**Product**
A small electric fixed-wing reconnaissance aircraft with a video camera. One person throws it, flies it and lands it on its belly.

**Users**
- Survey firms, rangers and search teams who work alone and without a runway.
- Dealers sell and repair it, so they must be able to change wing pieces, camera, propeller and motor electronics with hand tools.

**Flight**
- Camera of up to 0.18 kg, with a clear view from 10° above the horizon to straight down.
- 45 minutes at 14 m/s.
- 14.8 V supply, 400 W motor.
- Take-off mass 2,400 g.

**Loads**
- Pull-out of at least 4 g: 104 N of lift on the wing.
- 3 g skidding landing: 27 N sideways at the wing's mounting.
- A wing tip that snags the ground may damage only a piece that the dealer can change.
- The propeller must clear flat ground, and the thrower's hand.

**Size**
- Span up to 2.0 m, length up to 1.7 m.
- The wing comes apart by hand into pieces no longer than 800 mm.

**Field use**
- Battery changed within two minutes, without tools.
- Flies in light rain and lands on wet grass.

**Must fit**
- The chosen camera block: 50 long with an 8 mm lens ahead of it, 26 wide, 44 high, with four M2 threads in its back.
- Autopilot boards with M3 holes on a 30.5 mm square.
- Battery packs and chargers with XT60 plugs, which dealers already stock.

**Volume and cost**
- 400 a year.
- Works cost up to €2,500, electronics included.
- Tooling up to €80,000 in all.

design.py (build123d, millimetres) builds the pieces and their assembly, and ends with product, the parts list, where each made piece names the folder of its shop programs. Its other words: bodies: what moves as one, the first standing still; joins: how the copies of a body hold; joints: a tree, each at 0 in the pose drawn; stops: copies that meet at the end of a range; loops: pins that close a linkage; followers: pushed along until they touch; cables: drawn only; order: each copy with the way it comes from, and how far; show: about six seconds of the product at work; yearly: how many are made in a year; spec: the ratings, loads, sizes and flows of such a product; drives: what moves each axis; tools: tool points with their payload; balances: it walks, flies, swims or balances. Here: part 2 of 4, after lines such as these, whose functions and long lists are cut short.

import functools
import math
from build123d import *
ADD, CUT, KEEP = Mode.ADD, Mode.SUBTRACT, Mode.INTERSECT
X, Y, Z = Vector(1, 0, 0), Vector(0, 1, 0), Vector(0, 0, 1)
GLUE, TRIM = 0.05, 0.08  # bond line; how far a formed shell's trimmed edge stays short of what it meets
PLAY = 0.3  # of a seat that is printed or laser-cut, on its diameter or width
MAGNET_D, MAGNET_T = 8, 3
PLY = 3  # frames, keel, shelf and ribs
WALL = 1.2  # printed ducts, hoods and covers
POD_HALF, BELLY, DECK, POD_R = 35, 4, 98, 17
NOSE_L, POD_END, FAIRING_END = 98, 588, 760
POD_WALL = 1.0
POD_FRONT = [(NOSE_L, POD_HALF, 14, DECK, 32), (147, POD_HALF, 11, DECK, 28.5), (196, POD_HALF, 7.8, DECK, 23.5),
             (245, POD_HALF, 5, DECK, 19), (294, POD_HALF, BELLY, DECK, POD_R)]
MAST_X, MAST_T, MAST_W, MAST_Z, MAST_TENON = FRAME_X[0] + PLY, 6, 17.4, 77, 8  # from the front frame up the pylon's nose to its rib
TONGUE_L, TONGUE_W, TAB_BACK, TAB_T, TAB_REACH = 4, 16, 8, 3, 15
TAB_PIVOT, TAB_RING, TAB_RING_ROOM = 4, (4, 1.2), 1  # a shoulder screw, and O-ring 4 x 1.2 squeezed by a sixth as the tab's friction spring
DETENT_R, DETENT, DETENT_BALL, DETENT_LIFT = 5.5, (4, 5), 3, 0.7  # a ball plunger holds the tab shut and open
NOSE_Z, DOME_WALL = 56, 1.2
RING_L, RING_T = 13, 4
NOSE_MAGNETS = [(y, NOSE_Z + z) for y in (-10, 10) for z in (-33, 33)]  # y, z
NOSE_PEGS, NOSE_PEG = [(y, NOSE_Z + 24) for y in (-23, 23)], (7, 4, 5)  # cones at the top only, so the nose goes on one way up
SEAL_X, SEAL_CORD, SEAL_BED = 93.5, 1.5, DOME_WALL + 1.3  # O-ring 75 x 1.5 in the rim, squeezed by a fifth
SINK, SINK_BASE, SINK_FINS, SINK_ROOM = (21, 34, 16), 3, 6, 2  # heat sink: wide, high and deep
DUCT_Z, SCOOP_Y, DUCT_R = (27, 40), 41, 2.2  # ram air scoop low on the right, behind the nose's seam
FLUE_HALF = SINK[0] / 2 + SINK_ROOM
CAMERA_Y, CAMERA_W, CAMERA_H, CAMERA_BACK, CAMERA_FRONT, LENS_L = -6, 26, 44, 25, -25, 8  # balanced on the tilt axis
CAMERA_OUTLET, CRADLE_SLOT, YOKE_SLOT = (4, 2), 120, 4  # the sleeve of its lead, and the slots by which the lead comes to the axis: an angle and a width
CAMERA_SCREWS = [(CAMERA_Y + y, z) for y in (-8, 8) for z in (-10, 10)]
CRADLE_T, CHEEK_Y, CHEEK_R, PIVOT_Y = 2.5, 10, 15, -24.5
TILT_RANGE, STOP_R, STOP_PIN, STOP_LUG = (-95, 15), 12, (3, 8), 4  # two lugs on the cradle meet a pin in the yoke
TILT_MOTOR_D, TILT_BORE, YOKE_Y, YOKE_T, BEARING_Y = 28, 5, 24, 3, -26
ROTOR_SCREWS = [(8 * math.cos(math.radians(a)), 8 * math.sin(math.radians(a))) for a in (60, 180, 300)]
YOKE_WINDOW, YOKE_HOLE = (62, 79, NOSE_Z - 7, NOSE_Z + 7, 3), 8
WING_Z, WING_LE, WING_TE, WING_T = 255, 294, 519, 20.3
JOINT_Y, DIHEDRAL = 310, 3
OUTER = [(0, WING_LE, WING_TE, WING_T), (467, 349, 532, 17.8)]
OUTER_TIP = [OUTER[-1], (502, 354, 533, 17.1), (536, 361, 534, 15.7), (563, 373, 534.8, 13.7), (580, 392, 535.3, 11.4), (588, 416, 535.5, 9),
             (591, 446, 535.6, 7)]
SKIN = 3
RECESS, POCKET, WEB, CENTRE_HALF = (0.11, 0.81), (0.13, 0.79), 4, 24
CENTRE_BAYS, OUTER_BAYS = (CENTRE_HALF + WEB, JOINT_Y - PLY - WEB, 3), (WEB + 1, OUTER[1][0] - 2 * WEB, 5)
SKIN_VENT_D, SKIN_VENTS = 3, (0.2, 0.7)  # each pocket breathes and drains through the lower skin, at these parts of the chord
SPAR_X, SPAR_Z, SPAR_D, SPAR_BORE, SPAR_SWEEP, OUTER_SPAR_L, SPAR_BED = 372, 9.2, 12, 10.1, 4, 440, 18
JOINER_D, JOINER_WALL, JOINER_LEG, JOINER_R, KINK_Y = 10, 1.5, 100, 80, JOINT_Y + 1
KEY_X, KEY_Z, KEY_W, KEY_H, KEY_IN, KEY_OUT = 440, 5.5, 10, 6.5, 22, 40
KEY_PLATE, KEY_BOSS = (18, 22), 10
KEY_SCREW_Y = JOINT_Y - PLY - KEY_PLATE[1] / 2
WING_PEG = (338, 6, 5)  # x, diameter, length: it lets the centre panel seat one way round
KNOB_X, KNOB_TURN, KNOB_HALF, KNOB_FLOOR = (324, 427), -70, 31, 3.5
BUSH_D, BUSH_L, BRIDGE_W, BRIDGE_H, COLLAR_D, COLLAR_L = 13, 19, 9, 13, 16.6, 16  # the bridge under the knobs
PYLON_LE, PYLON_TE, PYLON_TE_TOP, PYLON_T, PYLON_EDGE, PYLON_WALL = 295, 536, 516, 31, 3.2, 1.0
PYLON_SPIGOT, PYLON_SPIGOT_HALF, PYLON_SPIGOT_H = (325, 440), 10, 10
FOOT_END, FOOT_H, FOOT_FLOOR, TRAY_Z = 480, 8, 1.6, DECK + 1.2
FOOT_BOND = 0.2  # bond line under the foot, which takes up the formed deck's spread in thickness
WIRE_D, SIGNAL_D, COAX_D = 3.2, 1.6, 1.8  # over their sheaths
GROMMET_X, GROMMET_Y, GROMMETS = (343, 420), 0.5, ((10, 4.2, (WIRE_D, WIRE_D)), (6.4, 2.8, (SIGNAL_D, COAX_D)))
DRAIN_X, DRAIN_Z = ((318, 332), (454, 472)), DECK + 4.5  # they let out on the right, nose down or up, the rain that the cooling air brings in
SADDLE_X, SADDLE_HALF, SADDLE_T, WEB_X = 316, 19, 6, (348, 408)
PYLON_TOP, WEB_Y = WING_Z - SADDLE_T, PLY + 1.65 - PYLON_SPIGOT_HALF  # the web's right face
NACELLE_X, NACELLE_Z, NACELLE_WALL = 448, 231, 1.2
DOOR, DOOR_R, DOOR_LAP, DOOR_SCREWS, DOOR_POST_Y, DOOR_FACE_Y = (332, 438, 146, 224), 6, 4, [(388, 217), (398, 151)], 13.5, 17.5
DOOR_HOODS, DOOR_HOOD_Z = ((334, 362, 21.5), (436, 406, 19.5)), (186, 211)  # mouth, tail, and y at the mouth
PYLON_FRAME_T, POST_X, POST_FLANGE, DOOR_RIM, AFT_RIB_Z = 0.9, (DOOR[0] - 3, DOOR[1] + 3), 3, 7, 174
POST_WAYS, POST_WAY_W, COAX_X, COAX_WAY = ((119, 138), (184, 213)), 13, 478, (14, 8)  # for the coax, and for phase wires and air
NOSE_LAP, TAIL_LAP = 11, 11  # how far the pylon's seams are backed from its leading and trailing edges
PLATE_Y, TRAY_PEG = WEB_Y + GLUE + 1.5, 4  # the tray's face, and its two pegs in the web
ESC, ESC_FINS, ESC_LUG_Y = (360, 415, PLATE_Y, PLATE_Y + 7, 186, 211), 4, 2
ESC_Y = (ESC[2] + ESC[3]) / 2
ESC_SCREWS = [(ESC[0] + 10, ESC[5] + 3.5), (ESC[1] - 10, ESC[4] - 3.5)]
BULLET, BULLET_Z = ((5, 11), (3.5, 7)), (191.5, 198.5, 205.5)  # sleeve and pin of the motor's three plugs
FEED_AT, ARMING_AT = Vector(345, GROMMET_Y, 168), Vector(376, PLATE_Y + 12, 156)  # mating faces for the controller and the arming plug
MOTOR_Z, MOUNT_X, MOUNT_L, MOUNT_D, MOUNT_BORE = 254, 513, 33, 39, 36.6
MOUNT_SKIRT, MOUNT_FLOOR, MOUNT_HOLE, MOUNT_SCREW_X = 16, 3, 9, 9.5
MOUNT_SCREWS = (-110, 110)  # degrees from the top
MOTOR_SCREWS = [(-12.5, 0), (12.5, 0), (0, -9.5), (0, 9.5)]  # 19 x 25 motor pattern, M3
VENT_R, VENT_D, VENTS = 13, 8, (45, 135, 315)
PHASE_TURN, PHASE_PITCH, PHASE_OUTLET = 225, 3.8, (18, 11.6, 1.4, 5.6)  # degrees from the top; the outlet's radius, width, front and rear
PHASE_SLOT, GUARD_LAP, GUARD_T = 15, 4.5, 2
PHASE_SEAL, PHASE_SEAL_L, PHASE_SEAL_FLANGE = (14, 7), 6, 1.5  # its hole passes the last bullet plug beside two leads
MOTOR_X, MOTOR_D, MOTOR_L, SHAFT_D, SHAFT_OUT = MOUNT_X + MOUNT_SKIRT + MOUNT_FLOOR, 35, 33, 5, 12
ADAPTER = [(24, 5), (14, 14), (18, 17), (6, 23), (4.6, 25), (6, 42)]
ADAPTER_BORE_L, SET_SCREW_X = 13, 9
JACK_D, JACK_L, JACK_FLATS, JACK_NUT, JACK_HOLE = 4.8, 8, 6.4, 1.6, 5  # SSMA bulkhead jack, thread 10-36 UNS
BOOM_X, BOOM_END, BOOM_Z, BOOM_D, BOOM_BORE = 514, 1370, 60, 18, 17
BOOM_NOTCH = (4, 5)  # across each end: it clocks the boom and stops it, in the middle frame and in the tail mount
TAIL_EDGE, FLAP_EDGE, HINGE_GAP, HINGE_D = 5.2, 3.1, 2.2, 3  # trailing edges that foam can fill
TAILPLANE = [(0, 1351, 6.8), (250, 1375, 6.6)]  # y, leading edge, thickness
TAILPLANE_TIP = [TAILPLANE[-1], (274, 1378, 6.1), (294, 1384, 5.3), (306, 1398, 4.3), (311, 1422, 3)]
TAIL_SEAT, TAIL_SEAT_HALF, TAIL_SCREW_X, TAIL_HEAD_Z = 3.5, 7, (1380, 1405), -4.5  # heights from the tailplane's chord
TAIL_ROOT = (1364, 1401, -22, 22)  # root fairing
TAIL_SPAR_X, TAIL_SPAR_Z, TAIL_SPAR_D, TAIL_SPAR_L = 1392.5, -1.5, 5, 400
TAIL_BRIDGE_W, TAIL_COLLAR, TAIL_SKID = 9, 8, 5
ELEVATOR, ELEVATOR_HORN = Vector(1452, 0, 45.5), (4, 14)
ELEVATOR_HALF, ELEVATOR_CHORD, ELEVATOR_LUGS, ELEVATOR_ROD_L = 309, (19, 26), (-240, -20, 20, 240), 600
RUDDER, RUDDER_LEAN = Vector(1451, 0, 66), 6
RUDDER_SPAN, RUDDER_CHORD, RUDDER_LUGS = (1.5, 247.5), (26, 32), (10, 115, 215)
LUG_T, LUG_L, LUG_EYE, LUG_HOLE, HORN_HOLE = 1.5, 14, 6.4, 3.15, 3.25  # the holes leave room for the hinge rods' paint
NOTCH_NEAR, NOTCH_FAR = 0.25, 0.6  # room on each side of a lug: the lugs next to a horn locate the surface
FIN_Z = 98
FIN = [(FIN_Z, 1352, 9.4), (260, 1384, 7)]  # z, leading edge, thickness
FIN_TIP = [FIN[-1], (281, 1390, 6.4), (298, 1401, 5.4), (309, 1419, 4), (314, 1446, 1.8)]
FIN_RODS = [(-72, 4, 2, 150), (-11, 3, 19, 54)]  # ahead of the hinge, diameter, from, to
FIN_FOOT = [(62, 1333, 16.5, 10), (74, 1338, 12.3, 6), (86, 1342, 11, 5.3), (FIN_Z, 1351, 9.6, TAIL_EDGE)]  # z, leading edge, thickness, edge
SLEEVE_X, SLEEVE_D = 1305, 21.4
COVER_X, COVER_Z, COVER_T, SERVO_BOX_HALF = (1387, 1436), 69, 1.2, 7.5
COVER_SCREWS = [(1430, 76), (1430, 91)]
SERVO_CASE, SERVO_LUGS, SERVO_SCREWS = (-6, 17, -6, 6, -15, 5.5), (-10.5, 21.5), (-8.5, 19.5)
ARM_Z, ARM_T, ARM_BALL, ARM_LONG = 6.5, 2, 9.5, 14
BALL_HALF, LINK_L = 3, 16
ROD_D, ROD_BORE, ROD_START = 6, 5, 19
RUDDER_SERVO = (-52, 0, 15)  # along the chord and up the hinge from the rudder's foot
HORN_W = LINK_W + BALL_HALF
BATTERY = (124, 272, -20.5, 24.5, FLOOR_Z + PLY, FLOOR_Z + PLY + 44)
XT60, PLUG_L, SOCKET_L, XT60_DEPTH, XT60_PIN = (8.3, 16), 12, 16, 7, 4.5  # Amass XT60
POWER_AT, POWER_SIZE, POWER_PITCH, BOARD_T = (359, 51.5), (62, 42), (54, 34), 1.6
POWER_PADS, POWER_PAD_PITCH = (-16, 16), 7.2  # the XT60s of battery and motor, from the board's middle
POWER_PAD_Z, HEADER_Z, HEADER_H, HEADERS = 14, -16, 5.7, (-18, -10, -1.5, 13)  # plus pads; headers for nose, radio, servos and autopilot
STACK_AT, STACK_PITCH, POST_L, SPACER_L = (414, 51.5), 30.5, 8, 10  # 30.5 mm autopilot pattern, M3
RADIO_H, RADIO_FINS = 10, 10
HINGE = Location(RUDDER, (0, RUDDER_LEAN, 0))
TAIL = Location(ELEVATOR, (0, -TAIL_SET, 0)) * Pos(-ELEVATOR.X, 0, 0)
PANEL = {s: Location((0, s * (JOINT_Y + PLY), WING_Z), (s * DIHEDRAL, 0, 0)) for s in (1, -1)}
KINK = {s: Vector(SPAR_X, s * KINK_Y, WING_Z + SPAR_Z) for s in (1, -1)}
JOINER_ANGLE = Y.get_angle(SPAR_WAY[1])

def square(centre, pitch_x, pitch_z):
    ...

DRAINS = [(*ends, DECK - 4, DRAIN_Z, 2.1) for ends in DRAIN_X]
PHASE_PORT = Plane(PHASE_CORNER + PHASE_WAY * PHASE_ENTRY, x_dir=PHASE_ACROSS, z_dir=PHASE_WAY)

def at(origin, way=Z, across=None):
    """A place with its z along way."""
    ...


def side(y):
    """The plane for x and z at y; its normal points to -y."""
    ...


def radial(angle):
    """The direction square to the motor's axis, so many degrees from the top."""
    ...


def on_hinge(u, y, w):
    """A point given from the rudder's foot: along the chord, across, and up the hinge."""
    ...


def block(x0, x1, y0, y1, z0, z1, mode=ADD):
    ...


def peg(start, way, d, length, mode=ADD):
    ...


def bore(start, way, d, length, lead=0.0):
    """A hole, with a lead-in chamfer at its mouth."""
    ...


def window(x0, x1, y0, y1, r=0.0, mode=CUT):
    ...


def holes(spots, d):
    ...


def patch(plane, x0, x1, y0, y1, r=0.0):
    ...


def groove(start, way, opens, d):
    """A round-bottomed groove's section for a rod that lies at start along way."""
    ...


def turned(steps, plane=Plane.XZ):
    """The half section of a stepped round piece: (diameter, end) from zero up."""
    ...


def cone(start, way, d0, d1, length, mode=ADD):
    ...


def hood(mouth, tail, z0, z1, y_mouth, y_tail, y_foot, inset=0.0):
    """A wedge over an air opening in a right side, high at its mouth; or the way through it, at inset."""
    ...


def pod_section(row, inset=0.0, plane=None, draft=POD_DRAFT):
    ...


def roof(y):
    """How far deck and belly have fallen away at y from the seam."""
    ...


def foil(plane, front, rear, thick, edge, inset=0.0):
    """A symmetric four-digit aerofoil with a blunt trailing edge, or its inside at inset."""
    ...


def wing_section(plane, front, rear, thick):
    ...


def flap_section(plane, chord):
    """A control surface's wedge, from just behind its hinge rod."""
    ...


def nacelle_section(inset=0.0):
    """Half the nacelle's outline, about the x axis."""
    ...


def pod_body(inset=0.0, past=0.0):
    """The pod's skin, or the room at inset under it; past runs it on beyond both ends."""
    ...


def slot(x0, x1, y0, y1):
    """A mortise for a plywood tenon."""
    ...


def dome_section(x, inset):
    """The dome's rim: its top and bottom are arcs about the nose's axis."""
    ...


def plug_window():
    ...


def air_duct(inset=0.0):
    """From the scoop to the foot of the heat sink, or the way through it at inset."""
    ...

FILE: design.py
def make_nose_ring():
    """Ram air from its scoop rises through the heat sink in a flue, and goes on past the battery to the radio."""
    back, top = NOSE_L + RING_L, NOSE_Z + SINK[1] / 2 + SINK_ROOM
    room, duct, way = pod_body(POD_WALL + GLUE, 2), air_duct(), air_duct(WALL)
    with BuildPart() as ring:
        block(NOSE_L, back, -40, 40, 0, 110)
        add(room, mode=KEEP)
        extrude(pod_section((NOSE_L + RING_T, *POD_FRONT[0][1:]), POD_WALL + 1.6), RING_L, mode=CUT)
        add(duct)
        block(NOSE_L, back, -FLUE_HALF - WALL, FLUE_HALF + WALL, DUCT_Z[0], top + WALL)
        add(way, mode=CUT)
        block(NOSE_L, back - WALL, -FLUE_HALF, FLUE_HALF, DUCT_Z[0] + WALL, top, CUT)
        block(NOSE_L, back, -FLUE_HALF, FLUE_HALF, top - 9, top, CUT)
        bore((back - 4, 4, DUCT_Z[0] + WALL), -Z, 3, WALL + 1)  # drain
        for y, z in NOSE_MAGNETS:
            bore((NOSE_L, y, z), X, MAGNET_D + PLAY, MAGNET_T)
        for y, z in NOSE_PEGS:
            cone((NOSE_L, y, z), X, NOSE_PEG[0] + PLAY, NOSE_PEG[1] + PLAY, NOSE_PEG[2], CUT)
        plug_window()
        # a tenon between the front guide's struts
        block(back, back + 3, PLAY / 2 - FLUE_HALF, FLUE_HALF - PLAY / 2, BATTERY[4] + GLUE, BATTERY[4] + 2)
    return ring.part


def make_camera_cradle():
    right, left, back = CAMERA_Y + CAMERA_W / 2, CAMERA_Y - CAMERA_W / 2, CAMERA_BACK + CRADLE_T
    with BuildPart() as cradle:
        for y, thick, r in ((CHEEK_Y, CHEEK_Y - right - 0.1, 13.5), (left - 0.1, 2.5, CHEEK_R)):
            with BuildSketch(side(y)):
                Circle(r)
                window(0, back, -r, r, mode=ADD)
            extrude(amount=thick)
        block(CAMERA_BACK, back, left - 2.6, CHEEK_Y, -13.5, 13.5)
        peg((0, PIVOT_Y, 0), Y, 8, left - 1 - PIVOT_Y)
        beyond = 2 * math.degrees(math.asin((STOP_PIN[0] + STOP_LUG) / 4 / STOP_R))
        for angle in (TILT_RANGE[0] - beyond, TILT_RANGE[1] + beyond):
            peg(X.rotate(Axis.Y, -angle) * STOP_R + Y * (BEARING_Y + 1), Y, STOP_LUG, left - 2 - BEARING_Y)
        bore((0, PIVOT_Y, 0), Y, 4, 6)
        for y, z in CAMERA_SCREWS:
            bore((CAMERA_BACK, y, z), X, 2.3, CRADLE_T)
        # the camera slides in with its lead in this slot, which lies between two of the rotor's screws
        with BuildSketch(side(CHEEK_Y)):
            SlotCenterPoint(X.rotate(Axis.Z, CRADLE_SLOT) * CHEEK_R / 2, (0, 0), TILT_BORE)
        extrude(amount=CHEEK_Y - right, mode=CUT)
        for x, z in ROTOR_SCREWS:
            bore((x, right, z), Y, 3.3, 4, 1.85)
            bore((x, left, z), -Y, 6.9, 3)  # screw and driver pass the far cheek
    return cradle.part


# ======================================================================== wing
def chord_at(row, part):
    return row[1] + (row[2] - row[1]) * part


def panel_row(y):
    """The outer panel's section at y from its root."""
    return tuple(a + (b - a) * y / OUTER[1][0] for a, b in zip(*OUTER))


def panel_outline(rows, parts, shy=0.0):
    """The plan of a recess or a pocket between two rows."""
    a, b = rows
    with BuildSketch() as outline:
        Polygon((chord_at(a, parts[0]) + shy, a[0]), (chord_at(a, parts[1]) - shy, a[0]), (chord_at(b, parts[1]) - shy, b[0]),
                (chord_at(b, parts[0]) + shy, b[0]), align=None)
    return outline.sketch


def root_row(y):
    return (y, WING_LE, WING_TE, WING_T)


def bays(start, end, count):
    pitch = (end - start + WEB) / count
    return [(start + k * pitch, start + (k + 1) * pitch - WEB) for k in range(count)]


def skin_vents(row_at, spans):
    """A hole under the pocket ahead of the spar and one under the pocket behind it, in the middle of each bay."""
    for y in (sum(span) / 2 for span in spans):
        for part in SKIN_VENTS:
            bore((chord_at(row_at(y), part), y, 0), Z, SKIN_VENT_D, SKIN)


def key_section(plane, play=0.0):
    """A panel key: square below and bevelled above."""
    with BuildSketch(plane) as outline:
        window(KEY_X - KEY_W / 2 - play, KEY_X + KEY_W / 2 + play, KEY_Z - play, KEY_Z + KEY_H + play, mode=ADD)
        chamfer(outline.vertices().group_by(Axis.Y)[-1], 2)
    return outline.sketch


def key_groove(y0, y1):
    block(KEY_X - KEY_W / 2 - PLAY / 2, KEY_X + KEY_W / 2 + PLAY / 2, y0, y1, -5, KEY_Z + KEY_H + PLAY / 2, CUT)


def make_centre_panel():
    half = JOINT_Y - PLY
    with BuildPart() as room:
        with BuildSketch():
            for y0, y1 in bays(*CENTRE_BAYS):
                add(panel_outline((root_row(y0), root_row(y1)), POCKET))
            window(SPAR_X - SPAR_BED / 2, SPAR_X + SPAR_BED / 2, 0, half)
            window(KEY_X - KEY_PLATE[0] / 2 - WEB, WING_TE, half - KEY_PLATE[1] - WEB, half)
            mirror(about=Plane.XZ)
        extrude(amount=WING_T)
        extrude(wing_section(side(0).shift_origin((0, 0, -SKIN)), WING_LE, WING_TE, WING_T), JOINT_Y, both=True, mode=KEEP)
    with BuildPart() as hump:
        revolve(nacelle_section(), Axis.X)
        block(400, 600, -30, 30, -30, WING_Z - MOTOR_Z + 1, CUT)
    with BuildPart() as panel:
        extrude(wing_section(side(0), WING_LE, WING_TE, WING_T), half, both=True)
        with Locations((0, 0, MOTOR_Z - WING_Z)):
            add(hump.part)
        block(MOUNT_X - 0.3, WING_TE + 1, -MOUNT_D / 2 - 0.5, MOUNT_D / 2 + 0.5, -1, 30, CUT)
        for s in (-1, 1):
            y0, y1 = sorted((s * CENTRE_HALF, s * JOINT_Y))
            extrude(panel_outline((root_row(y0), root_row(y1)), RECESS), SKIN, mode=CUT)
            inner = sorted((s * (half - KEY_PLATE[1] - GLUE), s * JOINT_Y))
            key_groove(*inner)
            block(KEY_X - KEY_PLATE[0] / 2 - GLUE, KEY_X + KEY_PLATE[0] / 2 + GLUE, *inner, 0, KEY_Z + GLUE, CUT)
        add(room.part, mode=CUT)
        extrude(groove((SPAR_X, 0, SPAR_Z), Y, -Z, SPAR_D), JOINT_Y, both=True, mode=CUT)
        extrude(groove((SPAR_X, 0, SPAR_Z), Y, -Z, COLLAR_D), COLLAR_L / 2 + GLUE, both=True, mode=CUT)
        block(*KNOB_X, -BRIDGE_W / 2 - GLUE, BRIDGE_W / 2 + GLUE, 0, BRIDGE_H + GLUE, CUT)
        for x in KNOB_X:
            bore((x, 0, 0), Z, BUSH_D + 2 * GLUE, 30)
    return panel.part


def make_centre_skin():
    with BuildPart() as skin:
        extrude(panel_outline((root_row(CENTRE_HALF + 0.1), root_row(JOINT_Y - PLY - 0.1)), RECESS, 0.1), SKIN)
        bore((KEY_X, KEY_SCREW_Y, 0), Z, KEY_BOSS + PLAY, SKIN)
        skin_vents(root_row, bays(*CENTRE_BAYS))
    return skin.part


@functools.cache
def make_right_panel():
    """Built with its flat underside on z = 0; the root leans by the dihedral."""
    home = PANEL[1].inverse()
    root = Plane(Rot(-DIHEDRAL, 0, 0) * side(0).location)
    kink, way = (home * Pos(KINK[1])).position, Y.rotate(Axis.Z, -SPAR_SWEEP)
    end = OUTER[1][0]
    with BuildPart() as room:
        with BuildSketch():
            for y0, y1 in bays(*OUTER_BAYS):
                add(panel_outline((panel_row(y0), panel_row(y1)), POCKET))
            with Locations(Location((kink.X, kink.Y), -SPAR_SWEEP)):
                Rectangle(SPAR_BED, 2 * (OUTER_SPAR_L + 8), mode=CUT)
            window(KEY_X - KEY_W / 2 - WEB, WING_TE, 0, KEY_OUT + WEB)
        extrude(amount=WING_T)
        loft([wing_section(side(y).shift_origin((0, y, -SKIN)), *row) for y, *row in OUTER], mode=KEEP)
    with BuildPart() as panel:
        loft([wing_section(root, *OUTER[0][1:]), wing_section(side(end), *OUTER[1][1:])])
        loft([wing_section(side(y), *row) for y, *row in OUTER_TIP])
        extrude(panel_outline((panel_row(-2), panel_row(end - WEB)), RECESS), SKIN, both=True, mode=CUT)
        add(room.part, mode=CUT)
        extrude(groove(kink, way, -Z, SPAR_D), OUTER_SPAR_L + 4.5, mode=CUT)
        with Locations(home * Pos(0, JOINT_Y, WING_Z)):
            key_groove(0, KEY_OUT + 0.5)
    return panel.part


def make_left_panel():
    right = make_right_panel()
    with BuildPart() as panel:
        add(right)
        mirror(about=Plane.XZ, mode=Mode.REPLACE)
    return panel.part


def make_outer_skin():
    with BuildPart() as skin:
        extrude(panel_outline((panel_row(0.3), panel_row(OUTER[1][0] - WEB - 0.2)), RECESS, 0.1), SKIN)
        skin_vents(panel_row, bays(*OUTER_BAYS))
    return skin.part


def make_joint_rib():
    with BuildPart() as rib:
        with BuildSketch():
            add(wing_section(Plane.XY, WING_LE, WING_TE, WING_T))
            holes([(SPAR_X, SPAR_Z)], JOINER_D + 0.5)
            add(key_section(Plane.XY, PLAY / 2), mode=CUT)
        extrude(amount=PLY)
    return rib.part


def make_panel_key():
    with BuildPart() as key:
        extrude(key_section(side(JOINT_Y + KEY_OUT)), KEY_IN + KEY_OUT)
        chamfer(key.faces().sort_by(Axis.Y)[0].edges(), 0.8)
        bore((KEY_X, KEY_SCREW_Y, KEY_Z), Z, 4, KEY_H)
    return key.part


def make_key_plate():
    """The thumb screw clamps the panel key down on it; it butts against the joint rib."""
    with BuildPart() as plate:
        with BuildSketch(Plane.XY.offset(SKIN)):
            Rectangle(*KEY_PLATE)
        extrude(amount=KEY_Z - SKIN)
        peg((0, 0, 0), Z, KEY_BOSS, SKIN)
        bore((0, 0, 0), Z, 3.4, KEY_Z, 0.4)
    return plate.part


def make_joiner():
    """Aluminium tube, kinked for dihedral and sweep; when a wing tip strikes, it bends before the spars break."""
    with BuildPart() as joiner:
        with BuildLine() as path:
            FilletPolyline(-X * JOINER_LEG, (0, 0, 0), X.rotate(Axis.Z, JOINER_ANGLE) * JOINER_LEG, radius=JOINER_R)
        with BuildSketch(Plane.YZ.offset(-JOINER_LEG)):
            Circle(JOINER_D / 2)
            holes([(0, 0)], JOINER_D - 2 * JOINER_WALL)
        sweep(path=path.line)
    return joiner.part


def make_wing_bridge():
    """Takes the lift from the spar to both knobs, and their clamping force, so that the foam bears neither."""
    with BuildPart() as bridge:
        block(*KNOB_X, -BRIDGE_W / 2, BRIDGE_W / 2, 0, BRIDGE_H)
        block(SPAR_X - COLLAR_D / 2, SPAR_X + COLLAR_D / 2, -COLLAR_L / 2, COLLAR_L / 2, 0, SPAR_Z)
        peg((SPAR_X, -COLLAR_L / 2, SPAR_Z), Y, COLLAR_D, COLLAR_L)
        bore((SPAR_X, -COLLAR_L / 2, SPAR_Z), Y, SPAR_D + PLAY, COLLAR_L, 0.4)
        for x in KNOB_X:
            peg((x, 0, 0), Z, BUSH_D, BUSH_L)
            bore((x, 0, BUSH_L), -Z, 5.5, BUSH_L, 0.4)
        peg((WING_PEG[0], 0, 0), -Z, *WING_PEG[1:])
        chamfer(bridge.faces().sort_by(Axis.Z)[0].edges(), 1)
    return bridge.part


def make_wing_knob():
    with BuildPart() as knob:
        with BuildSketch(Plane.XZ):
            with BuildLine():
                Polyline((0, 7.5), (0, 0.5), (7, 0.5))
                ThreePointArc((7, 0.5), (18, 4), (KNOB_HALF, 4))
                ThreePointArc((KNOB_HALF, 4), (19, 11.5), (5, 7.5))
                Line((5, 7.5), (0, 7.5))
            make_face()
            mirror(about=Plane.YZ)
            fillet([v for v in vertices() if abs(v.X) > KNOB_HALF - 1], 1.2)
        extrude(amount=3, both=True)
        peg((0, 0, 0), Z, 14, 7.5)
        with BuildSketch(Plane.XY.offset(KNOB_FLOOR)):
            RegularPolygon((8 + PLAY) / 2, 6, major_radius=False)  # head of an ISO 4017 M5 bolt
        extrude(amount=6, mode=CUT)
        bore((0, 0, 0), Z, 5 + PLAY, KNOB_FLOOR)
    return knob.part


# ======================================================================== pylon and motor mount
def pylon_edge(z):
    """x of the pylon's trailing edge at height z."""
    return PYLON_TE + (PYLON_TE_TOP - PYLON_TE) * (z - DECK) / (WING_Z - DECK)


def pylon_section(z, inset=0.0, plane=None):
    return foil(plane or Plane.XY.offset(z), PYLON_LE, pylon_edge(z), PYLON_T, PYLON_EDGE, inset)


def pylon_body(low, high, inset=0.0):
    with BuildPart() as body:
        loft([pylon_section(low, inset), pylon_section(high, inset)])
    return body.part


def pylon_shell(keep, openings=()):
    outside, room = pylon_body(DECK + TRIM, PYLON_TOP - TRIM), pylon_body(DECK - 1, PYLON_TOP + 1, PYLON_WALL)
    with BuildPart() as shell:
        add(outside)
        add(room, mode=CUT)
        block(0, 600, *sorted((TRIM * keep, -30 * keep)), 0, 300, CUT)
        extrude(patch(side(0), NACELLE_X, 600, NACELLE_Z, 300, 2.5), 30, both=True, mode=CUT)
        for opening in openings:
            extrude(patch(side(20), *opening), 20, mode=CUT)
    return shell.part


def make_left_pylon_shell():
    return pylon_shell(-1)


def make_right_pylon_shell():
    return pylon_shell(1, [(*DOOR, DOOR_R), *DRAINS])


def pylon_lining(low, high):
    """A thin wall that is bonded to the inside of both shells."""
    outside, room = pylon_body(low, high, PYLON_WALL + GLUE), pylon_body(low - 1, high + 1, PYLON_WALL + GLUE + PYLON_FRAME_T)
    with BuildPart() as lining:
        add(outside)
        add(room, mode=CUT)
    return lining.part


def make_pylon_nose_strip():
    """Laps the seam in the leading edge."""
    lining = pylon_lining(DECK + 1, PYLON_TOP - SADDLE_T)
    with BuildPart() as strip:
        add(lining)
        block(PYLON_LE, PYLON_LE + NOSE_LAP, -30, 30, 0, 300, KEEP)
    return strip.part


def make_pylon_frame():
    """Frames the controller's opening and closes a cell ahead of it and behind it; a rib halves the rear skins, and a wedge backs their seam."""
    (x0, x1, z0, z1), (front, rear), t = DOOR, POST_X, PYLON_FRAME_T
    low, high, shoulder, sole = DECK + FOOT_H, PYLON_TOP - SADDLE_T, z1 + DOOR_RIM, DECK + 1
    core, lining, skin = pylon_body(sole, high, PYLON_WALL + GLUE), pylon_lining(sole, high), pylon_body(z0 - 1, z1 + 1)
    edge = [(pylon_edge(z), z) for z in (sole, NACELLE_Z - 1)]
    with BuildPart() as webs:
        with BuildSketch(side(0)):
            window(front - t / 2, front + t / 2, low, shoulder, mode=ADD)
            window(rear - t / 2, rear + t / 2, low, high, mode=ADD)
            window(rear, PYLON_TE, AFT_RIB_Z - t / 2, AFT_RIB_Z + t / 2, mode=ADD)
            Polygon(*edge, *((x - TAIL_LAP, z) for x, z in edge[::-1]), align=None)
        extrude(amount=PYLON_T, both=True)
        add(core, mode=KEEP)
        for bottom, top in POST_WAYS:
            extrude(patch(Plane.YZ.offset(rear), -POST_WAY_W / 2, POST_WAY_W / 2, bottom, top, 5), t, both=True, mode=CUT)
        with BuildSketch(Plane.XY.offset(AFT_RIB_Z)), Locations((COAX_X, 0)):
            SlotOverall(*COAX_WAY)
        extrude(amount=t, both=True, mode=CUT)
    with BuildPart() as flanges:
        with BuildSketch(side(0)):
            window(front - POST_FLANGE, front + POST_FLANGE, low, shoulder, mode=ADD)
            window(rear - POST_FLANGE, rear + POST_FLANGE, low, high, mode=ADD)
            window(rear, PYLON_TE, AFT_RIB_Z - POST_FLANGE, AFT_RIB_Z + POST_FLANGE, mode=ADD)
        extrude(amount=PYLON_T, both=True)
        block(front, rear, 0, PYLON_T, z0 - DOOR_RIM, shoulder)
        add(lining, mode=KEEP)
    # a lip locates the frame in the opening, and stiffens its rim
    inner = pylon_body(z0 - 2, z1 + 2, PYLON_WALL + t / 2)
    with BuildPart() as lip:
        extrude(patch(side(PYLON_T), x0 + PLAY, x1 - PLAY, z0 + PLAY, z1 - PLAY, DOOR_R - PLAY), PYLON_T)
        add(skin, mode=KEEP)
        add(inner, mode=CUT)
    with BuildPart() as frame:
        add(flanges.part)
        add(lip.part)
        add(webs.part)
        extrude(patch(side(PYLON_T), x0 + WALL, x1 - WALL, z0 + WALL, z1 - WALL, DOOR_R - WALL), PYLON_T, mode=CUT)
    return frame.part


def make_pylon_foot():
    """A drained tray that plugs the pylon's shells and shuts the pod; its spigot reaches through the deck."""
    half, front, ridge = PYLON_SPIGOT_HALF, MAST_X + MAST_T + GLUE, DECK + FOOT_BOND
    plug_body, room = pylon_body(DECK - 1, DECK + FOOT_H, PYLON_WALL + GLUE), pylon_body(TRAY_Z, DECK + FOOT_H + 1, PYLON_WALL + 1.3)
    with BuildPart() as hollow:
        add(room)
        block(front + 1.2, FOOT_END - 1.2, -30, 30, 0, 300, KEEP)
    with BuildPart() as foot:
        add(plug_body)
        block(front, FOOT_END, -30, 30, 0, 300, KEEP)
        add(hollow.part, mode=CUT)
        # its sole follows the deck's fall, so that the bond seals all round the spigot
        with BuildSketch(Plane.YZ.offset(front)):
            Polygon((-20, DECK - 2), (20, DECK - 2), (20, ridge - roof(20)), (0, ridge), (-20, ridge - roof(20)), align=None)
        extrude(amount=FOOT_END - front, mode=CUT)
        extrude(patch(Plane.XY.offset(DECK - PYLON_SPIGOT_H), *PYLON_SPIGOT, -half, half, 4), PYLON_SPIGOT_H + 0.5)
        chamfer(foot.faces().sort_by(Axis.Z)[0].edges(), 0.4)
        under = Plane.XY.offset(TRAY_Z - FOOT_FLOOR)
        extrude(patch(under, PYLON_SPIGOT[0] + 1.5, PYLON_SPIGOT[1] - 1.5, 1.5 - half, half - 1.5, 2.5), -PYLON_SPIGOT_H, mode=CUT)
        extrude(patch(under, WEB_X[0] - PLAY / 2, WEB_X[1] + PLAY / 2, 1.5 - half, WEB_Y + PLAY / 2), FOOT_FLOOR, mode=CUT)
        for x, (hole, *_) in zip(GROMMET_X, GROMMETS):
            bore((x, GROMMET_Y, TRAY_Z), -Z, hole, FOOT_FLOOR)
        for ends in DRAIN_X:
            block(*ends, 0, 30, TRAY_Z, DRAIN_Z, CUT)
    return foot.part


def make_pylon_web():
    """Ties the saddle to the foot, and carries the controller's tray."""
    with BuildPart() as web:
        with BuildSketch():
            window(*WEB_X, DECK - PYLON_SPIGOT_H, WING_Z - 1, mode=ADD)
            for z in (108, 166):
                window(WEB_X[0] + 9, WEB_X[1] - 9, z, z + 34, 8)
            holes(DOOR_SCREWS, TRAY_PEG + PLAY)
        extrude(amount=PLY)
    return web.part


def make_controller_tray():
    """Takes the controller's two screws and the cover's, and holds the plugs for the controller and for the arming loop."""
    back, (thin, long) = WEB_Y + GLUE, ((size + PLAY) / 2 for size in XT60)
    feed, arming = FEED_AT, ARMING_AT
    with BuildPart() as tray:
        with BuildSketch(side(PLATE_Y)):
            window(WEB_X[0], ESC[1], DOOR[2] + 1, DOOR[3] - 3, 3, ADD)
            window(ESC[0] - 3, ESC[1] - 14, arming.Z + 12, ESC[4] - 3, 4)
            window(ESC[0] + 6, ESC[1] - 8, ESC[4] + 4, ESC[5] - 4, 4)
        extrude(amount=PLATE_Y - back)
        for spots, top in ((ESC_SCREWS, ESC_LUG_Y), (DOOR_SCREWS, DOOR_POST_Y)):
            for x, z in spots:
                peg((x, back, z), Y, 5.4, top - back)
                bore((x, top, z), -Y, 1.7, 6.2)
        for x, z in DOOR_SCREWS:
            peg((x, back, z), -Y, TRAY_PEG, PLY - 0.5)
        block(feed.X - long - WALL, feed.X + long + WALL, back, feed.Y + thin + WALL, feed.Z - PLUG_L - WALL, feed.Z - 1)
        block(feed.X - long, feed.X + long, feed.Y - thin, feed.Y + thin, feed.Z - PLUG_L, feed.Z, CUT)
        block(feed.X - long + 1.5, feed.X + long - 1.5, feed.Y - thin + 1, feed.Y + thin - 1, feed.Z - 20, feed.Z, CUT)
        block(arming.X - long - WALL, arming.X + long + WALL, PLATE_Y, arming.Y - 1, arming.Z - thin - WALL, arming.Z + thin + WALL)
        block(arming.X - long, arming.X + long, PLATE_Y, arming.Y, arming.Z - thin, arming.Z + thin, CUT)
        block(arming.X - long + 1.5, arming.X + long - 1.5, PLATE_Y, arming.Y, arming.Z - 10, arming.Z, CUT)  # way for its wires
    return tray.part


def make_controller_cover():
    """Laps over the opening in the right pylon shell. The arming plug passes through it, so it comes off only with the motor dead."""
    x0, x1, z0, z1 = DOOR
    outer, inner = (pylon_body(z0 - 10, z1 + 10, -depth) for depth in (PLAY / 2 + WALL, PLAY / 2))
    hoods = [[hood(mouth, tail, *DOOR_HOOD_Z, high, DOOR_FACE_Y - 0.6, 10, inset) for inset in (0, WALL)] for mouth, tail, high in DOOR_HOODS]
    thin, long = (size / 2 + 0.4 for size in XT60)
    with BuildPart() as cover:
        extrude(patch(side(30), x0 - DOOR_LAP, x1 + DOOR_LAP, z0 - DOOR_LAP, z1 + DOOR_LAP, DOOR_R + DOOR_LAP), 30)
        add(outer, mode=KEEP)
        for outside, way in hoods:
            add(outside)
            add(way, mode=CUT)
        add(inner, mode=CUT)
        for x, z in DOOR_SCREWS:
            peg((x, DOOR_POST_Y, z), Y, 6, DOOR_FACE_Y - DOOR_POST_Y)
            bore((x, DOOR_POST_Y, z), Y, 2.5, 10)
        block(ARMING_AT.X - long, ARMING_AT.X + long, 0, 30, ARMING_AT.Z - thin, ARMING_AT.Z + thin, CUT)
    return cover.part


def saddle_openings():
    window(NACELLE_X - GLUE, 600, -40, 40)
    window(WEB_X[0] - PLAY / 2, WEB_X[1] + PLAY / 2, WEB_Y - PLY - GLUE, 0)  # the web is bonded to its left side
    holes([(x, 0) for x in KNOB_X], 7)


def make_pylon_rib():
    with BuildPart() as rib:
        with BuildSketch():
            add(pylon_section(PYLON_TOP, PYLON_WALL + GLUE, Plane.XY))
            saddle_openings()
            slot(MAST_X, MAST_X + MAST_T, -MAST_TENON / 2, MAST_TENON / 2)
        extrude(amount=SADDLE_T)
    return rib.part

def make_wing_saddle():
    with BuildPart() as saddle:
        with BuildSketch():
            add(pylon_section(PYLON_TOP, 0, Plane.XY))
            window(SADDLE_X, NACELLE_X + 20, -SADDLE_HALF, SADDLE_HALF, 12, ADD)
            saddle_openings()
            holes([(WING_PEG[0], 0)], WING_PEG[1] + 2 * PLAY)
        extrude(amount=SADDLE_T)
    return saddle.part


def phase_port(plane, more=0.0):
    """The section of the hole for the motor's leads, or of what lies so much further out."""
    with BuildSketch(plane) as outline:
        SlotOverall(*(size + 2 * more for size in PHASE_SEAL))
    return outline.sketch


def make_nacelle():
    """Fills the pylon's rear corner under the wing, and ends in a spigot for the motor mount. The motor's leads enter by a spout low on the right."""
    axis, ring, ring_bore = Vector(MOUNT_X, 0, MOTOR_Z), MOUNT_BORE - PLAY, MOUNT_BORE - 4
    front = NACELLE_X + GLUE
    corner, tongue = pylon_body(NACELLE_Z + GLUE, WING_Z), pylon_body(NACELLE_Z - 8, NACELLE_Z + 1, PYLON_WALL + 0.08)
    way = pylon_body(NACELLE_Z - 9, WING_Z, PYLON_WALL + 1.1)
    with BuildPart() as round_body:
        revolve(nacelle_section(), Axis.X)
    with BuildPart() as round_room:
        revolve(nacelle_section(NACELLE_WALL), Axis.X)
    with BuildPart() as room:
        add(way)
        block(496, 600, -30, 30, 0, 300, CUT)
        with Locations((0, 0, MOTOR_Z)):
            add(round_room.part)
        block(front + NACELLE_WALL, MOUNT_X - 3, -30, 30, 0, WING_Z - NACELLE_WALL, KEEP)
    with BuildPart() as nacelle:
        add(corner)
        extrude(patch(side(0), front, 600, NACELLE_Z, 300, 2.5), 30, both=True, mode=KEEP)
        with BuildPart():
            add(tongue)
            block(front + 0.1, 498, -30, 30, 0, 300, KEEP)
        with Locations((0, 0, MOTOR_Z)):
            add(round_body.part)
        extrude(phase_port(PHASE_PORT, WALL), PHASE_SEAL[0])
        block(front, 600, -30, 30, 0, WING_Z, KEEP)
        add(room.part, mode=CUT)
        extrude(phase_port(PHASE_PORT), PHASE_SEAL[0] + 1, mode=CUT)
        bore(axis, X, MOUNT_D + 0.4, 30)
        peg(axis, X, ring, MOUNT_SKIRT - 2)
        chamfer(nacelle.faces().sort_by(Axis.X)[-1].edges(), 0.5)
        bore(axis - X * 8, X, ring_bore, 30)
        for angle in MOUNT_SCREWS:
            foot = axis + X * MOUNT_SCREW_X + radial(angle) * 12.5
            peg(foot, radial(angle), 7.6, 4.7)
            bore(foot, radial(angle), 4, 5.9)
        # a slot takes the flats of the antenna's jack, and clocks the mount
        half = (JACK_FLATS + PLAY) / 2
        block(MOUNT_X + MOUNT_SCREW_X - 4.5, MOTOR_X, -half, half, MOTOR_Z, MOTOR_Z + MOUNT_D, CUT)
    return nacelle.part


def make_motor_mount():
    """The grey barrel: a cup on each side of the motor's plate. Its axis is z, and x is its top."""
    with BuildPart() as mount:
        peg((0, 0, 0), Z, MOUNT_D, MOUNT_L)
        bore((0, 0, 0), Z, MOUNT_BORE, MOUNT_SKIRT, 0.3)
        bore((0, 0, MOUNT_L), -Z, MOUNT_BORE, MOUNT_L - MOUNT_SKIRT - MOUNT_FLOOR, 0.3)
        bore((0, 0, 0), Z, MOUNT_HOLE, MOUNT_L)
        for x, y in MOTOR_SCREWS:
            bore((x, y, MOUNT_SKIRT), Z, 3.4, MOUNT_FLOOR)
        for angle in VENTS:
            bore(X.rotate(Axis.Z, angle) * VENT_R + Z * MOUNT_SKIRT, Z, VENT_D, MOUNT_FLOOR)
        with Locations(Rot(0, 0, PHASE_TURN)):
            block(0, MOUNT_D, -PHASE_SLOT / 2, PHASE_SLOT / 2, MOUNT_SKIRT + MOUNT_FLOOR, MOUNT_L, CUT)
        for angle, d in [(0, JACK_HOLE), *((a, 3.4) for a in MOUNT_SCREWS)]:
            bore((0, 0, MOUNT_SCREW_X), X.rotate(Axis.Z, angle), d, MOUNT_D)
    return mount.part


def make_lead_guard():
    """Lines the mount's slot, so that the motor's leads touch no metal; it is open to the rear, where the motor goes in. x is the slot's middle."""
    half, floor, outside = PHASE_SLOT / 2 - GLUE, MOUNT_SKIRT + MOUNT_FLOOR + GLUE, MOUNT_D / 2 + GLUE + GUARD_T
    with BuildPart() as guard:
        block(0, MOUNT_D, -half - GUARD_LAP, half + GUARD_LAP, floor - GUARD_LAP, MOUNT_L)
        bore((0, 0, 0), Z, MOUNT_D + 2 * GLUE, MOUNT_L)
        block(0, MOUNT_D, -half, half, floor, MOUNT_L)
        bore((0, 0, 0), Z, MOUNT_BORE, MOUNT_L)
        peg((0, 0, 0), Z, 2 * outside, MOUNT_L, KEEP)
        block(0, MOUNT_D, WALL - half, half - WALL, floor + WALL, MOUNT_L, CUT)
        chamfer([e for e in guard.edges().filter_by(GeomType.CIRCLE) if abs(e.center().Z - floor - WALL) < 0.01 and e.radius > MOUNT_D / 2], 1)
    return guard.part


def make_propeller_adapter():
    with BuildPart() as adapter:
        revolve(turned(ADAPTER), Axis.Z)
        chamfer(adapter.faces().sort_by(Axis.Z)[-1].edges(), 0.7)
        bore((0, 0, 0), Z, SHAFT_D, ADAPTER_BORE_L, 0.4)
        bore((0, 0, 0), Z, SHAFT_D - 0.2, ADAPTER_BORE_L + 0.6)
        bore((0, 0, SET_SCREW_X), X, 3, 10)
    return adapter.part


# ======================================================================== tail
def fin_edge(z):
    """x of the fin's trailing edge at height z."""
    return RUDDER.X + (z - RUDDER.Z) * math.tan(math.radians(RUDDER_LEAN)) - HINGE_GAP


def hinge_block(u0, u1, y0, y1, w0, w1, mode=CUT):
    with Locations(HINGE):
        block(u0, u1, y0, y1, w0, w1, mode)


def make_tail_mount():
    """Boom sleeve, fin foot, rudder servo box and tailplane seat in one."""
    u, _, w = RUDDER_SERVO
    box, rear, face = SERVO_BOX_HALF, fin_edge(FIN_Z), COVER_T - SERVO_BOX_HALF
    seat, root = Plane(TAIL * Pos(0, 0, TAIL_SEAT)), TAIL_ROOT[3]
    with BuildPart() as hollow:
        loft([foil(Plane.XY.offset(z), front, rear + 1, thick, edge, WALL) for z, front, thick, edge in FIN_FOOT])
        block(SLEEVE_X, on_hinge(FIN_RODS[0][0], 0, 0).X - 3.5, -6, 6, BOOM_Z + 5, FIN_Z - WALL, KEEP)
    with BuildPart() as mount:
        with BuildSketch(Plane.XZ):
            Polygon((SLEEVE_X, BOOM_Z), (rear, BOOM_Z), (rear, BOOM_Z + SLEEVE_D / 2), (SLEEVE_X + 30, BOOM_Z + SLEEVE_D / 2),
                    (SLEEVE_X, BOOM_Z + BOOM_D / 2 + 1), align=None)
        revolve(axis=Axis((0, 0, BOOM_Z), X))
        loft([foil(Plane.XY.offset(z), front, rear + 1, thick, edge) for z, front, thick, edge in FIN_FOOT])
        with BuildSketch(Plane.XY.offset(BOOM_Z + 3)):
            Polygon((COVER_X[0] - 7, 0), (COVER_X[0] - 7, 4), (COVER_X[0] - 1, box), (COVER_X[1] + 1, box), (rear + 1, TAIL_EDGE / 2 + 0.3),
                    (rear + 1, 0), align=None)
            mirror(about=Plane.XZ)
        extrude(amount=FIN_Z - BOOM_Z - 3)
        extrude(patch(seat, 1358, 1424, -TAIL_SEAT_HALF, TAIL_SEAT_HALF, 6), 7.5)
        # the root fairing, with a gusset over the spar that takes the tailplane's rolling moment
        extrude(patch(seat, *TAIL_ROOT, 6), 1)
        with BuildSketch(Plane(TAIL * Pos(TAIL_SPAR_X, 0, TAIL_SEAT) * Plane.YZ.location)):
            Polygon((-root, 0), (root, 0), (root, 1.5), (TAIL_SEAT_HALF, 8), (-TAIL_SEAT_HALF, 8), (-root, 1.5), align=None)
        extrude(amount=TAIL_COLLAR / 2 - 1, both=True)
        hinge_block(-HINGE_GAP, 20, -20, 20, -40, 60)
        # boom socket, pushrod way and the hollow in the foot
        bore((SLEEVE_X, 0, BOOM_Z), X, BOOM_D + PLAY, BOOM_END - SLEEVE_X)
        bore((BOOM_END, 0, BOOM_Z), X, BOOM_BORE - 0.4, 2)
        bore((BOOM_END + 2, 0, BOOM_Z), X, SLEEVE_D - 2 * WALL, 100)
        block(rear - 6, rear + 1, -box, box, 0, BOOM_Z - 6, CUT)  # room for the elevator's horn
        for s in (-1, 1):
            key = BOOM_NOTCH[0] / 2 - GLUE
            block(BOOM_END - BOOM_NOTCH[1] + 0.5, BOOM_END + 1, *sorted((s * (BOOM_BORE / 2 - 1), s * (BOOM_D / 2 + 0.5))), BOOM_Z - key, BOOM_Z + key)
        add(hollow.part, mode=CUT)
        for x in TAIL_SCREW_X:
            foot = seat.from_local_coords((x, 0, 0))
            peg(foot, seat.z_dir, 8, 5.5)
            bore(foot, seat.z_dir, 4, 7)
        # servo pocket, open to the left under its cover
        block(*COVER_X, -20, face, COVER_Z, FIN_Z + 1, CUT)
        hinge_block(u + SERVO_CASE[0] - 0.15, u + SERVO_CASE[1] + 0.15, -10, 6.1, w + SERVO_CASE[4] - 0.15, w + SERVO_CASE[5] + 0.15)
        hinge_block(u + SERVO_LUGS[0] - 0.2, u + SERVO_LUGS[1] + 0.2, -10, 6.1, w - 0.1, w + 1.6)
        hinge_block(u - 7.5, u + 7.5, -10, 6.1, w + SERVO_CASE[5], w + ARM_Z + ARM_T + 0.5)
        hinge_block(u + 5, u + 15, -4, 5, -8, 1)  # the servo's plug passes into the boom
        # the panel's front seam runs on down the sleeve
        seam = patch(Plane.XY.offset(BOOM_Z), COVER_X[0], COVER_X[0] + 0.6, -SLEEVE_D, 0.3 - SLEEVE_D / 2)
        revolve(seam, Axis((0, 0, BOOM_Z), -X), 42, mode=CUT)
        block(COVER_X[0] + 1.5, COVER_X[1] - 1.5, face, 6.1, COVER_Z + 11, FIN_Z - WALL, CUT)
        block(COVER_X[1] - 14, COVER_X[1] - 1.5, face, 6.1, COVER_Z + 3, FIN_Z - WALL, CUT)
        for x, z in COVER_SCREWS:
            peg((x, 3, z), Y, 7, 4)
            bore((x, face, z), Y, 5.8, 3 - face)
            bore((x, 0, z), Y, 2.4, 10)
            bore((x, 5.5, z), Y, 4.6, 5)
        for ahead, d, start, _ in FIN_RODS:
            bore(on_hinge(ahead, 0, start), HINGE.z_axis.direction, d + PLAY, 50)
        hinge_block(-LUG_L, 0, -10, 10, RUDDER_LUGS[0] - (LUG_T + PLAY) / 2, RUDDER_LUGS[0] + (LUG_T + PLAY) / 2)
        hinge_block(-7, 0, -10, 10, HORN_W - 0.8, 40)
    return mount.part


def make_servo_cover():
    u, _, w = RUDDER_SERVO
    face = COVER_T - SERVO_BOX_HALF
    with BuildPart() as cover:
        block(COVER_X[0] + 0.3, COVER_X[1] - 0.3, -SERVO_BOX_HALF, face, COVER_Z + 0.3, FIN_Z - 0.3)
        hinge_block(u - 7.5, u + 7.5, -10, 0, w + ARM_Z - 0.5, 40)
        for x, z in COVER_SCREWS:
            peg((x, face, z), Y, 5.4, 3 - face)
            bore((x, 3, z), -Y, 1.7, 8.5)
    return cover.part


def make_fin():
    with BuildPart() as fin:
        for rows in (FIN, FIN_TIP):
            loft([foil(Plane.XY.offset(z), front, fin_edge(z), thick, TAIL_EDGE) for z, front, thick in rows])
        for ahead, d, start, end in FIN_RODS:
            extrude(groove(on_hinge(ahead, 0, start), HINGE.z_axis.direction, Y, d), end - start + 0.3, mode=CUT)
        for w in RUDDER_LUGS[1:]:
            hinge_block(-LUG_L, 0, -10, 10, w - LUG_T / 2 - GLUE, w + LUG_T / 2 + GLUE)
    return fin.part


def bridge_plan(z, play=0.0):
    """A cross: the keel through both screws, and the collar along the spar."""
    with BuildSketch(Plane.XY.offset(z)) as outline:
        with Locations((sum(TAIL_SCREW_X) / 2, 0)):
            SlotCenterToCenter(TAIL_SCREW_X[1] - TAIL_SCREW_X[0], TAIL_BRIDGE_W + 2 * play)
        with Locations((TAIL_SPAR_X, 0)):
            Rectangle(TAIL_COLLAR + 2 * play, 2 * (TAIL_ROOT[3] + play))
    return outline.sketch


def make_tail_bridge():
    """The screws clamp it to the tail mount and the spar lies in it, so that the foam bears no landing. Its keel is the tail skid."""
    sole, root = TAIL_HEAD_Z - TAIL_SKID, TAIL_ROOT[3]
    with BuildPart() as bridge:
        extrude(bridge_plan(TAIL_SEAT), sole - TAIL_SEAT)
        for s in (-1, 1):
            block(TAIL_SCREW_X[0], TAIL_SCREW_X[1], *sorted((s * TAIL_BRIDGE_W / 2, s * root)), sole, TAIL_SPAR_Z - TAIL_COLLAR / 2, CUT)
        with BuildSketch(side(0)):
            front = TAIL_SCREW_X[0] - TAIL_BRIDGE_W / 2
            Polygon((front, TAIL_HEAD_Z), (front, sole), (TAIL_SPAR_X - TAIL_COLLAR / 2, sole), align=None)
        extrude(amount=TAIL_BRIDGE_W, both=True, mode=CUT)
        bore((TAIL_SPAR_X, -root, TAIL_SPAR_Z), Y, TAIL_SPAR_D + PLAY, 2 * root, 0.3)
        for x in TAIL_SCREW_X:
            bore((x, 0, TAIL_SEAT), -Z, 3.4, TAIL_SEAT - sole)
            bore((x, 0, TAIL_HEAD_Z), -Z, 6.2, TAIL_SKID)
    return bridge.part


def make_tailplane():
    rear, seat = ELEVATOR.X - HINGE_GAP, TAIL_SEAT_HALF + 0.3
    with BuildPart() as tailplane:
        for rows in (TAILPLANE, TAILPLANE_TIP):
            loft([foil(side(y), front, rear, thick, TAIL_EDGE) for y, front, thick in rows])
        mirror(about=Plane.XZ)
        block(1350, 1430, -seat, seat, TAIL_SEAT, 10, CUT)
        extrude(patch(Plane.XY.offset(TAIL_SEAT), *(v + s * PLAY for v, s in zip(TAIL_ROOT, (-1, 1, -1, 1))), 6), 5, mode=CUT)
        extrude(groove((TAIL_SPAR_X, 0, TAIL_SPAR_Z), Y, -Z, TAIL_SPAR_D), TAIL_SPAR_L / 2 + 0.3, both=True, mode=CUT)
        extrude(bridge_plan(0, GLUE), 10, both=True, mode=CUT)
        block(ELEVATOR.X - 4, ELEVATOR.X, -BALL_HALF - LUG_T - 1, 1 - BALL_HALF, -10, 10, CUT)  # room for the horn
        for y in ELEVATOR_LUGS:
            block(ELEVATOR.X - LUG_L, ELEVATOR.X, y - LUG_T / 2 - GLUE, y + LUG_T / 2 + GLUE, -10, 10, CUT)
    return tailplane.part


def elevator_wedge():
    with BuildPart() as wedge:
        loft([flap_section(side(0), ELEVATOR_CHORD[0]), flap_section(side(ELEVATOR_HALF), ELEVATOR_CHORD[1])])
        mirror(about=Plane.XZ)
    return wedge.part


def rudder_wedge():
    with BuildPart() as wedge:
        loft([flap_section(Plane.XY.offset(w), chord) for w, chord in zip(RUDDER_SPAN, RUDDER_CHORD)])
    return wedge.part


def make_elevator():
    """Its origin lies on the hinge line."""
    wedge = elevator_wedge()
    with BuildPart() as elevator:
        add(wedge)
        bore((0, -ELEVATOR_HALF, 0), Y, HINGE_D + GLUE, 2 * ELEVATOR_HALF)
        for y in ELEVATOR_LUGS:
            half = LUG_T / 2 + (NOTCH_NEAR if y in ELEVATOR_LUGS[1:3] else NOTCH_FAR)
            block(0, LUG_EYE / 2 + 0.8, y - half, y + half, -5, 5, CUT)
        block(0, 11, -BALL_HALF - LUG_T - GLUE, -BALL_HALF + GLUE, -5, 5, CUT)
    return elevator.part


def make_rudder():
    """Its z axis is the hinge line."""
    wedge = rudder_wedge()
    with BuildPart() as rudder:
        add(wedge)
        bore((0, 0, 0), Z, HINGE_D + GLUE, 300)
        for w in RUDDER_LUGS:
            half = LUG_T / 2 + (NOTCH_NEAR if w == RUDDER_LUGS[0] else NOTCH_FAR)
            block(0, LUG_EYE / 2 + 0.8, -5, 5, w - half, w + half, CUT)
        block(0, 14, -5, 5, HORN_W - GLUE, HORN_W + LUG_T + GLUE, CUT)
    return rudder.part


def make_hinge_lug(hole=LUG_HOLE):
    with BuildPart() as lug:
        with BuildSketch():
            Circle(LUG_EYE / 2)
            window(-LUG_L, 0, -TAIL_EDGE / 2, TAIL_EDGE / 2, mode=ADD)
            holes([(0, 0)], hole)
        extrude(amount=LUG_T)
    return lug.part


def horn(pin, tongue):
    """A control horn: an eye bonded on the hinge rod, a tongue in the foam, and an arm to the ball link's screw."""
    with BuildPart() as plate:
        with BuildSketch():
            SlotCenterPoint((pin[0] / 2, pin[1] / 2), pin, 6.2)
            Polygon((0, -TAIL_EDGE / 2), (tongue, -1.7), (tongue, 1.7), (pin[0] / 2 + 2, pin[1] / 2) if pin[1] > 0 else (0, TAIL_EDGE / 2), (-1, 0), align=None)
            holes([(0, 0)], HORN_HOLE)
            holes([pin], 2.2)
        extrude(amount=LUG_T)
    return plate.part


def make_elevator_horn():
    return horn(ELEVATOR_HORN, 11)


def make_rudder_horn():
    return horn((0, -ARM_LONG), 14)


def make_power_board():
    with BuildPart() as board:
        with BuildSketch():
            RectangleRounded(*POWER_SIZE, 2)
            holes(square((0, 0), *POWER_PITCH), 3.2)
            holes([(x, k * POWER_PAD_PITCH - POWER_PAD_Z) for x in POWER_PADS for k in (0, 1)], XT60_PIN)
        extrude(amount=BOARD_T)
    return board.part


# ======================================================================== bought parts
def tube(d, inside, length, edge=0.0):
    with BuildPart() as part:
        peg((0, 0, 0), Z, d, length)
        if edge:
            chamfer(part.edges().filter_by(GeomType.CIRCLE), edge)
        if inside:
            bore((0, 0, 0), Z, inside, length)
    return part.part


def brick(x0, x1, y0, y1, z0, z1, r=0.8):
    with BuildPart() as part:
        block(x0, x1, y0, y1, z0, z1)
        fillet(part.edges(), r)
    return part.part


def screw(d, length, head_d, head_h, drive):
    """Button, pan and cap screws: the head stands on z = 0."""
    with BuildPart() as part:
        peg((0, 0, 0), Z, head_d, head_h)
        fillet(part.edges().sort_by(Axis.Z)[-1], 0.7 * head_h)
        peg((0, 0, 0), -Z, d, length)
        with BuildSketch(Plane.XY.offset(head_h)):
            RegularPolygon(drive / 2, 6, major_radius=False)
        extrude(amount=-0.6 * head_h, mode=CUT)
    return part.part


def countersunk_screw(d, length, head_d):
    with BuildPart() as part:
        Cone(d / 2, head_d / 2, (head_d - d) / 2, align=(Align.CENTER, Align.CENTER, Align.MAX))
        peg((0, 0, 0), -Z, d, length)
    return part.part


def hexagon(flats, height, inside=0.0, stud=0.0, stud_l=0.0, depth=None):
    """Nuts, posts and bolts: the hexagon stands on z = 0 and the stud points down."""
    with BuildPart() as part:
        with BuildSketch():
            RegularPolygon(flats / 2, 6, major_radius=False)
        extrude(amount=height)
        if inside:
            bore((0, 0, height), -Z, inside, depth or height)
        if stud:
            peg((0, 0, 0), -Z, stud, stud_l)
    return part.part


def sunk(d, inside, length):
    """Inserts, studs and set screws: from z = 0 down."""
    with BuildPart() as part:
        peg((0, 0, 0), -Z, d, length)
        if inside:
            bore((0, 0, 0), -Z, inside, length)
    return part.part


def oring(inside, cord):
    with BuildPart() as ring:
        Torus((inside + cord) / 2, cord / 2)
    return ring.part


def make_dome_seal():
    path = dome_section(SEAL_X, SEAL_BED - SEAL_CORD / 2).wire()
    with BuildPart() as seal:
        with BuildSketch(at(path.position_at(0), path.tangent_at(0))):
            Circle(SEAL_CORD / 2)
        sweep(path=path)
    return seal.part


def make_grommet(hole, pitch, leads):
    """Each lead has a bore of its own, drawn stretched to the lead's diameter."""
    with BuildPart() as grommet:
        revolve(turned([(hole + 3, FOOT_FLOOR), (hole, 2 * FOOT_FLOOR), (hole + 3, 3 * FOOT_FLOOR)]), Axis.Z)
        for s, d in zip((-1, 1), leads):
            bore((s * pitch / 2, 0, 0), Z, d, 3 * FOOT_FLOOR)
    return grommet.part


def make_phase_seal():
    """Grips the motor's three leads; its flange seats on z = 0, and its bores are drawn stretched."""
    with BuildPart() as seal:
        extrude(phase_port(Plane.XY, -GLUE), PHASE_SEAL_L)
        extrude(phase_port(Plane.XY, WALL), -PHASE_SEAL_FLANGE)
        for k in (-1, 0, 1):
            bore((k * PHASE_PITCH, 0, PHASE_SEAL_L), -Z, WIRE_D, PHASE_SEAL_L + PHASE_SEAL_FLANGE)
    return seal.part


def make_boom():
    length, (wide, deep) = BOOM_END - BOOM_X, BOOM_NOTCH
    with BuildPart() as boom:
        add(tube(BOOM_D, BOOM_BORE, length))
        for z in (0, length - deep):
            block(-BOOM_D, BOOM_D, -wide / 2, wide / 2, z, z + deep, CUT)
    return boom.part


def make_rod_stud():
    """Its plug is bonded into the pushrod, whose end lies on z = 0."""
    with BuildPart() as stud:
        revolve(turned([(ROD_D, 1), (2, ROD_START - LINK_L + 8)]), Axis.Z)
        peg((0, 0, 0), -Z, ROD_BORE - 2 * GLUE, 10)
    return stud.part


def make_detent_body():
    """A ball plunger: its face lies on z = 0, and its spring stays undrawn."""
    with BuildPart() as body:
        peg((0, 0, 0), -Z, *DETENT)
        with Locations((0, 0, DETENT_LIFT - DETENT_BALL / 2), (0, 0, -DETENT_BALL / 2)):
            Sphere(DETENT_BALL / 2 + 0.03, mode=CUT)
        bore((0, 0, -DETENT_BALL / 2), Z, DETENT_BALL + 0.06, DETENT_LIFT)
    return body.part


def make_detent_ball():
    with BuildPart() as ball:
        with Locations((0, 0, DETENT_LIFT - DETENT_BALL / 2)):
            Sphere(DETENT_BALL / 2)
    return ball.part


def make_damper():
    """Nothing but silicone joins its two studs; each has a hexagon plate for a thin spanner."""
    plate = hexagon(7, 1.5, 0, 3, 6)
    with BuildPart() as damper:
        peg((0, 0, 0), Z, 6.5, POST_L)
        with Locations(Location(), at((0, 0, POST_L), -Z, X)):
            add(plate)
    return damper.part


def fins(x0, x1, y0, y1, z0, z1, count, thick=1.2):
    """Cooling fins along x, spread from y0 to y1."""
    for k in range(count):
        y = y0 + (y1 - y0 - thick) * k / (count - 1)
        block(x0, x1, y, y + thick, z0, z1)


def make_heat_sink():
    wide, high, deep = SINK
    with BuildPart() as sink:
        block(-high / 2, high / 2, -wide / 2, wide / 2, 0, SINK_BASE)
        fins(-high / 2, high / 2, -wide / 2, wide / 2, SINK_BASE, deep, SINK_FINS, 1)
    return sink.part


def make_radio():
    board = module(37, STACK_PITCH, 3.2, RADIO_H + 2)
    with BuildPart() as radio:
        add(board)
        fins(-18, 18, -10.5, 10.5, RADIO_H, RADIO_H + RADIO_FINS, 6)
    return radio.part


def make_controller():
    x0, x1, _, y1, z0, z1 = ESC
    with BuildPart() as controller:
        block(*ESC)
        with Locations(side(y1).location):
            fins(x0, x1, z0, z1, -ESC_FINS, 0, 7)
        for x, z in ESC_SCREWS:
            block(x - 3, x + 3, ESC_LUG_Y, y1, z - 3.5, z + 3.5)
            bore((x, ESC_LUG_Y, z), Y, 2.4, 5)
        for z in BULLET_Z:
            bore((x1, ESC_Y, z), -X, BULLET[1][0] - 0.04, BULLET[1][1] + 0.5)
    return controller.part


def make_motor_plug():
    """Its pin is a tube slit into four spring fingers, which touch the socket with a crown at their tips."""
    d, long = BULLET[1]
    with BuildPart() as bullet:
        peg((0, 0, 0), Z, *BULLET[0])
        peg((0, 0, 0), -Z, d - 0.2, long)
        peg((0, 0, -long), Z, d, 2)
        bore((0, 0, 0), -Z, d - 0.8, long)
        with Locations((0, 0, -long / 2)), PolarLocations(0, 2, angular_range=180):
            Box(d + 1, 0.4, long, mode=CUT)
    return bullet.part


def make_shoulder_screw():
    """Its shoulder seats on z = 0."""
    shoulder = TAB_T + TAB_RING_ROOM
    head = screw(TAB_PIVOT, shoulder, 7, 2, 2)
    with BuildPart() as part:
        with Locations((0, 0, shoulder)):
            add(head)
        peg((0, 0, 0), -Z, 3, 5)
    return part.part


def make_lead_bush():
    """Keeps the camera's lead off the yoke's edge; its flange seats on z = 0."""
    with BuildPart() as bush:
        peg((0, 0, 0), Z, YOKE_HOLE + 3, 0.8)
        peg((0, 0, 0), -Z, YOKE_HOLE - 2 * GLUE, YOKE_T)
        bore((0, 0, 0.8), -Z, TILT_BORE, YOKE_T + 0.8, 0.5)
    return bush.part
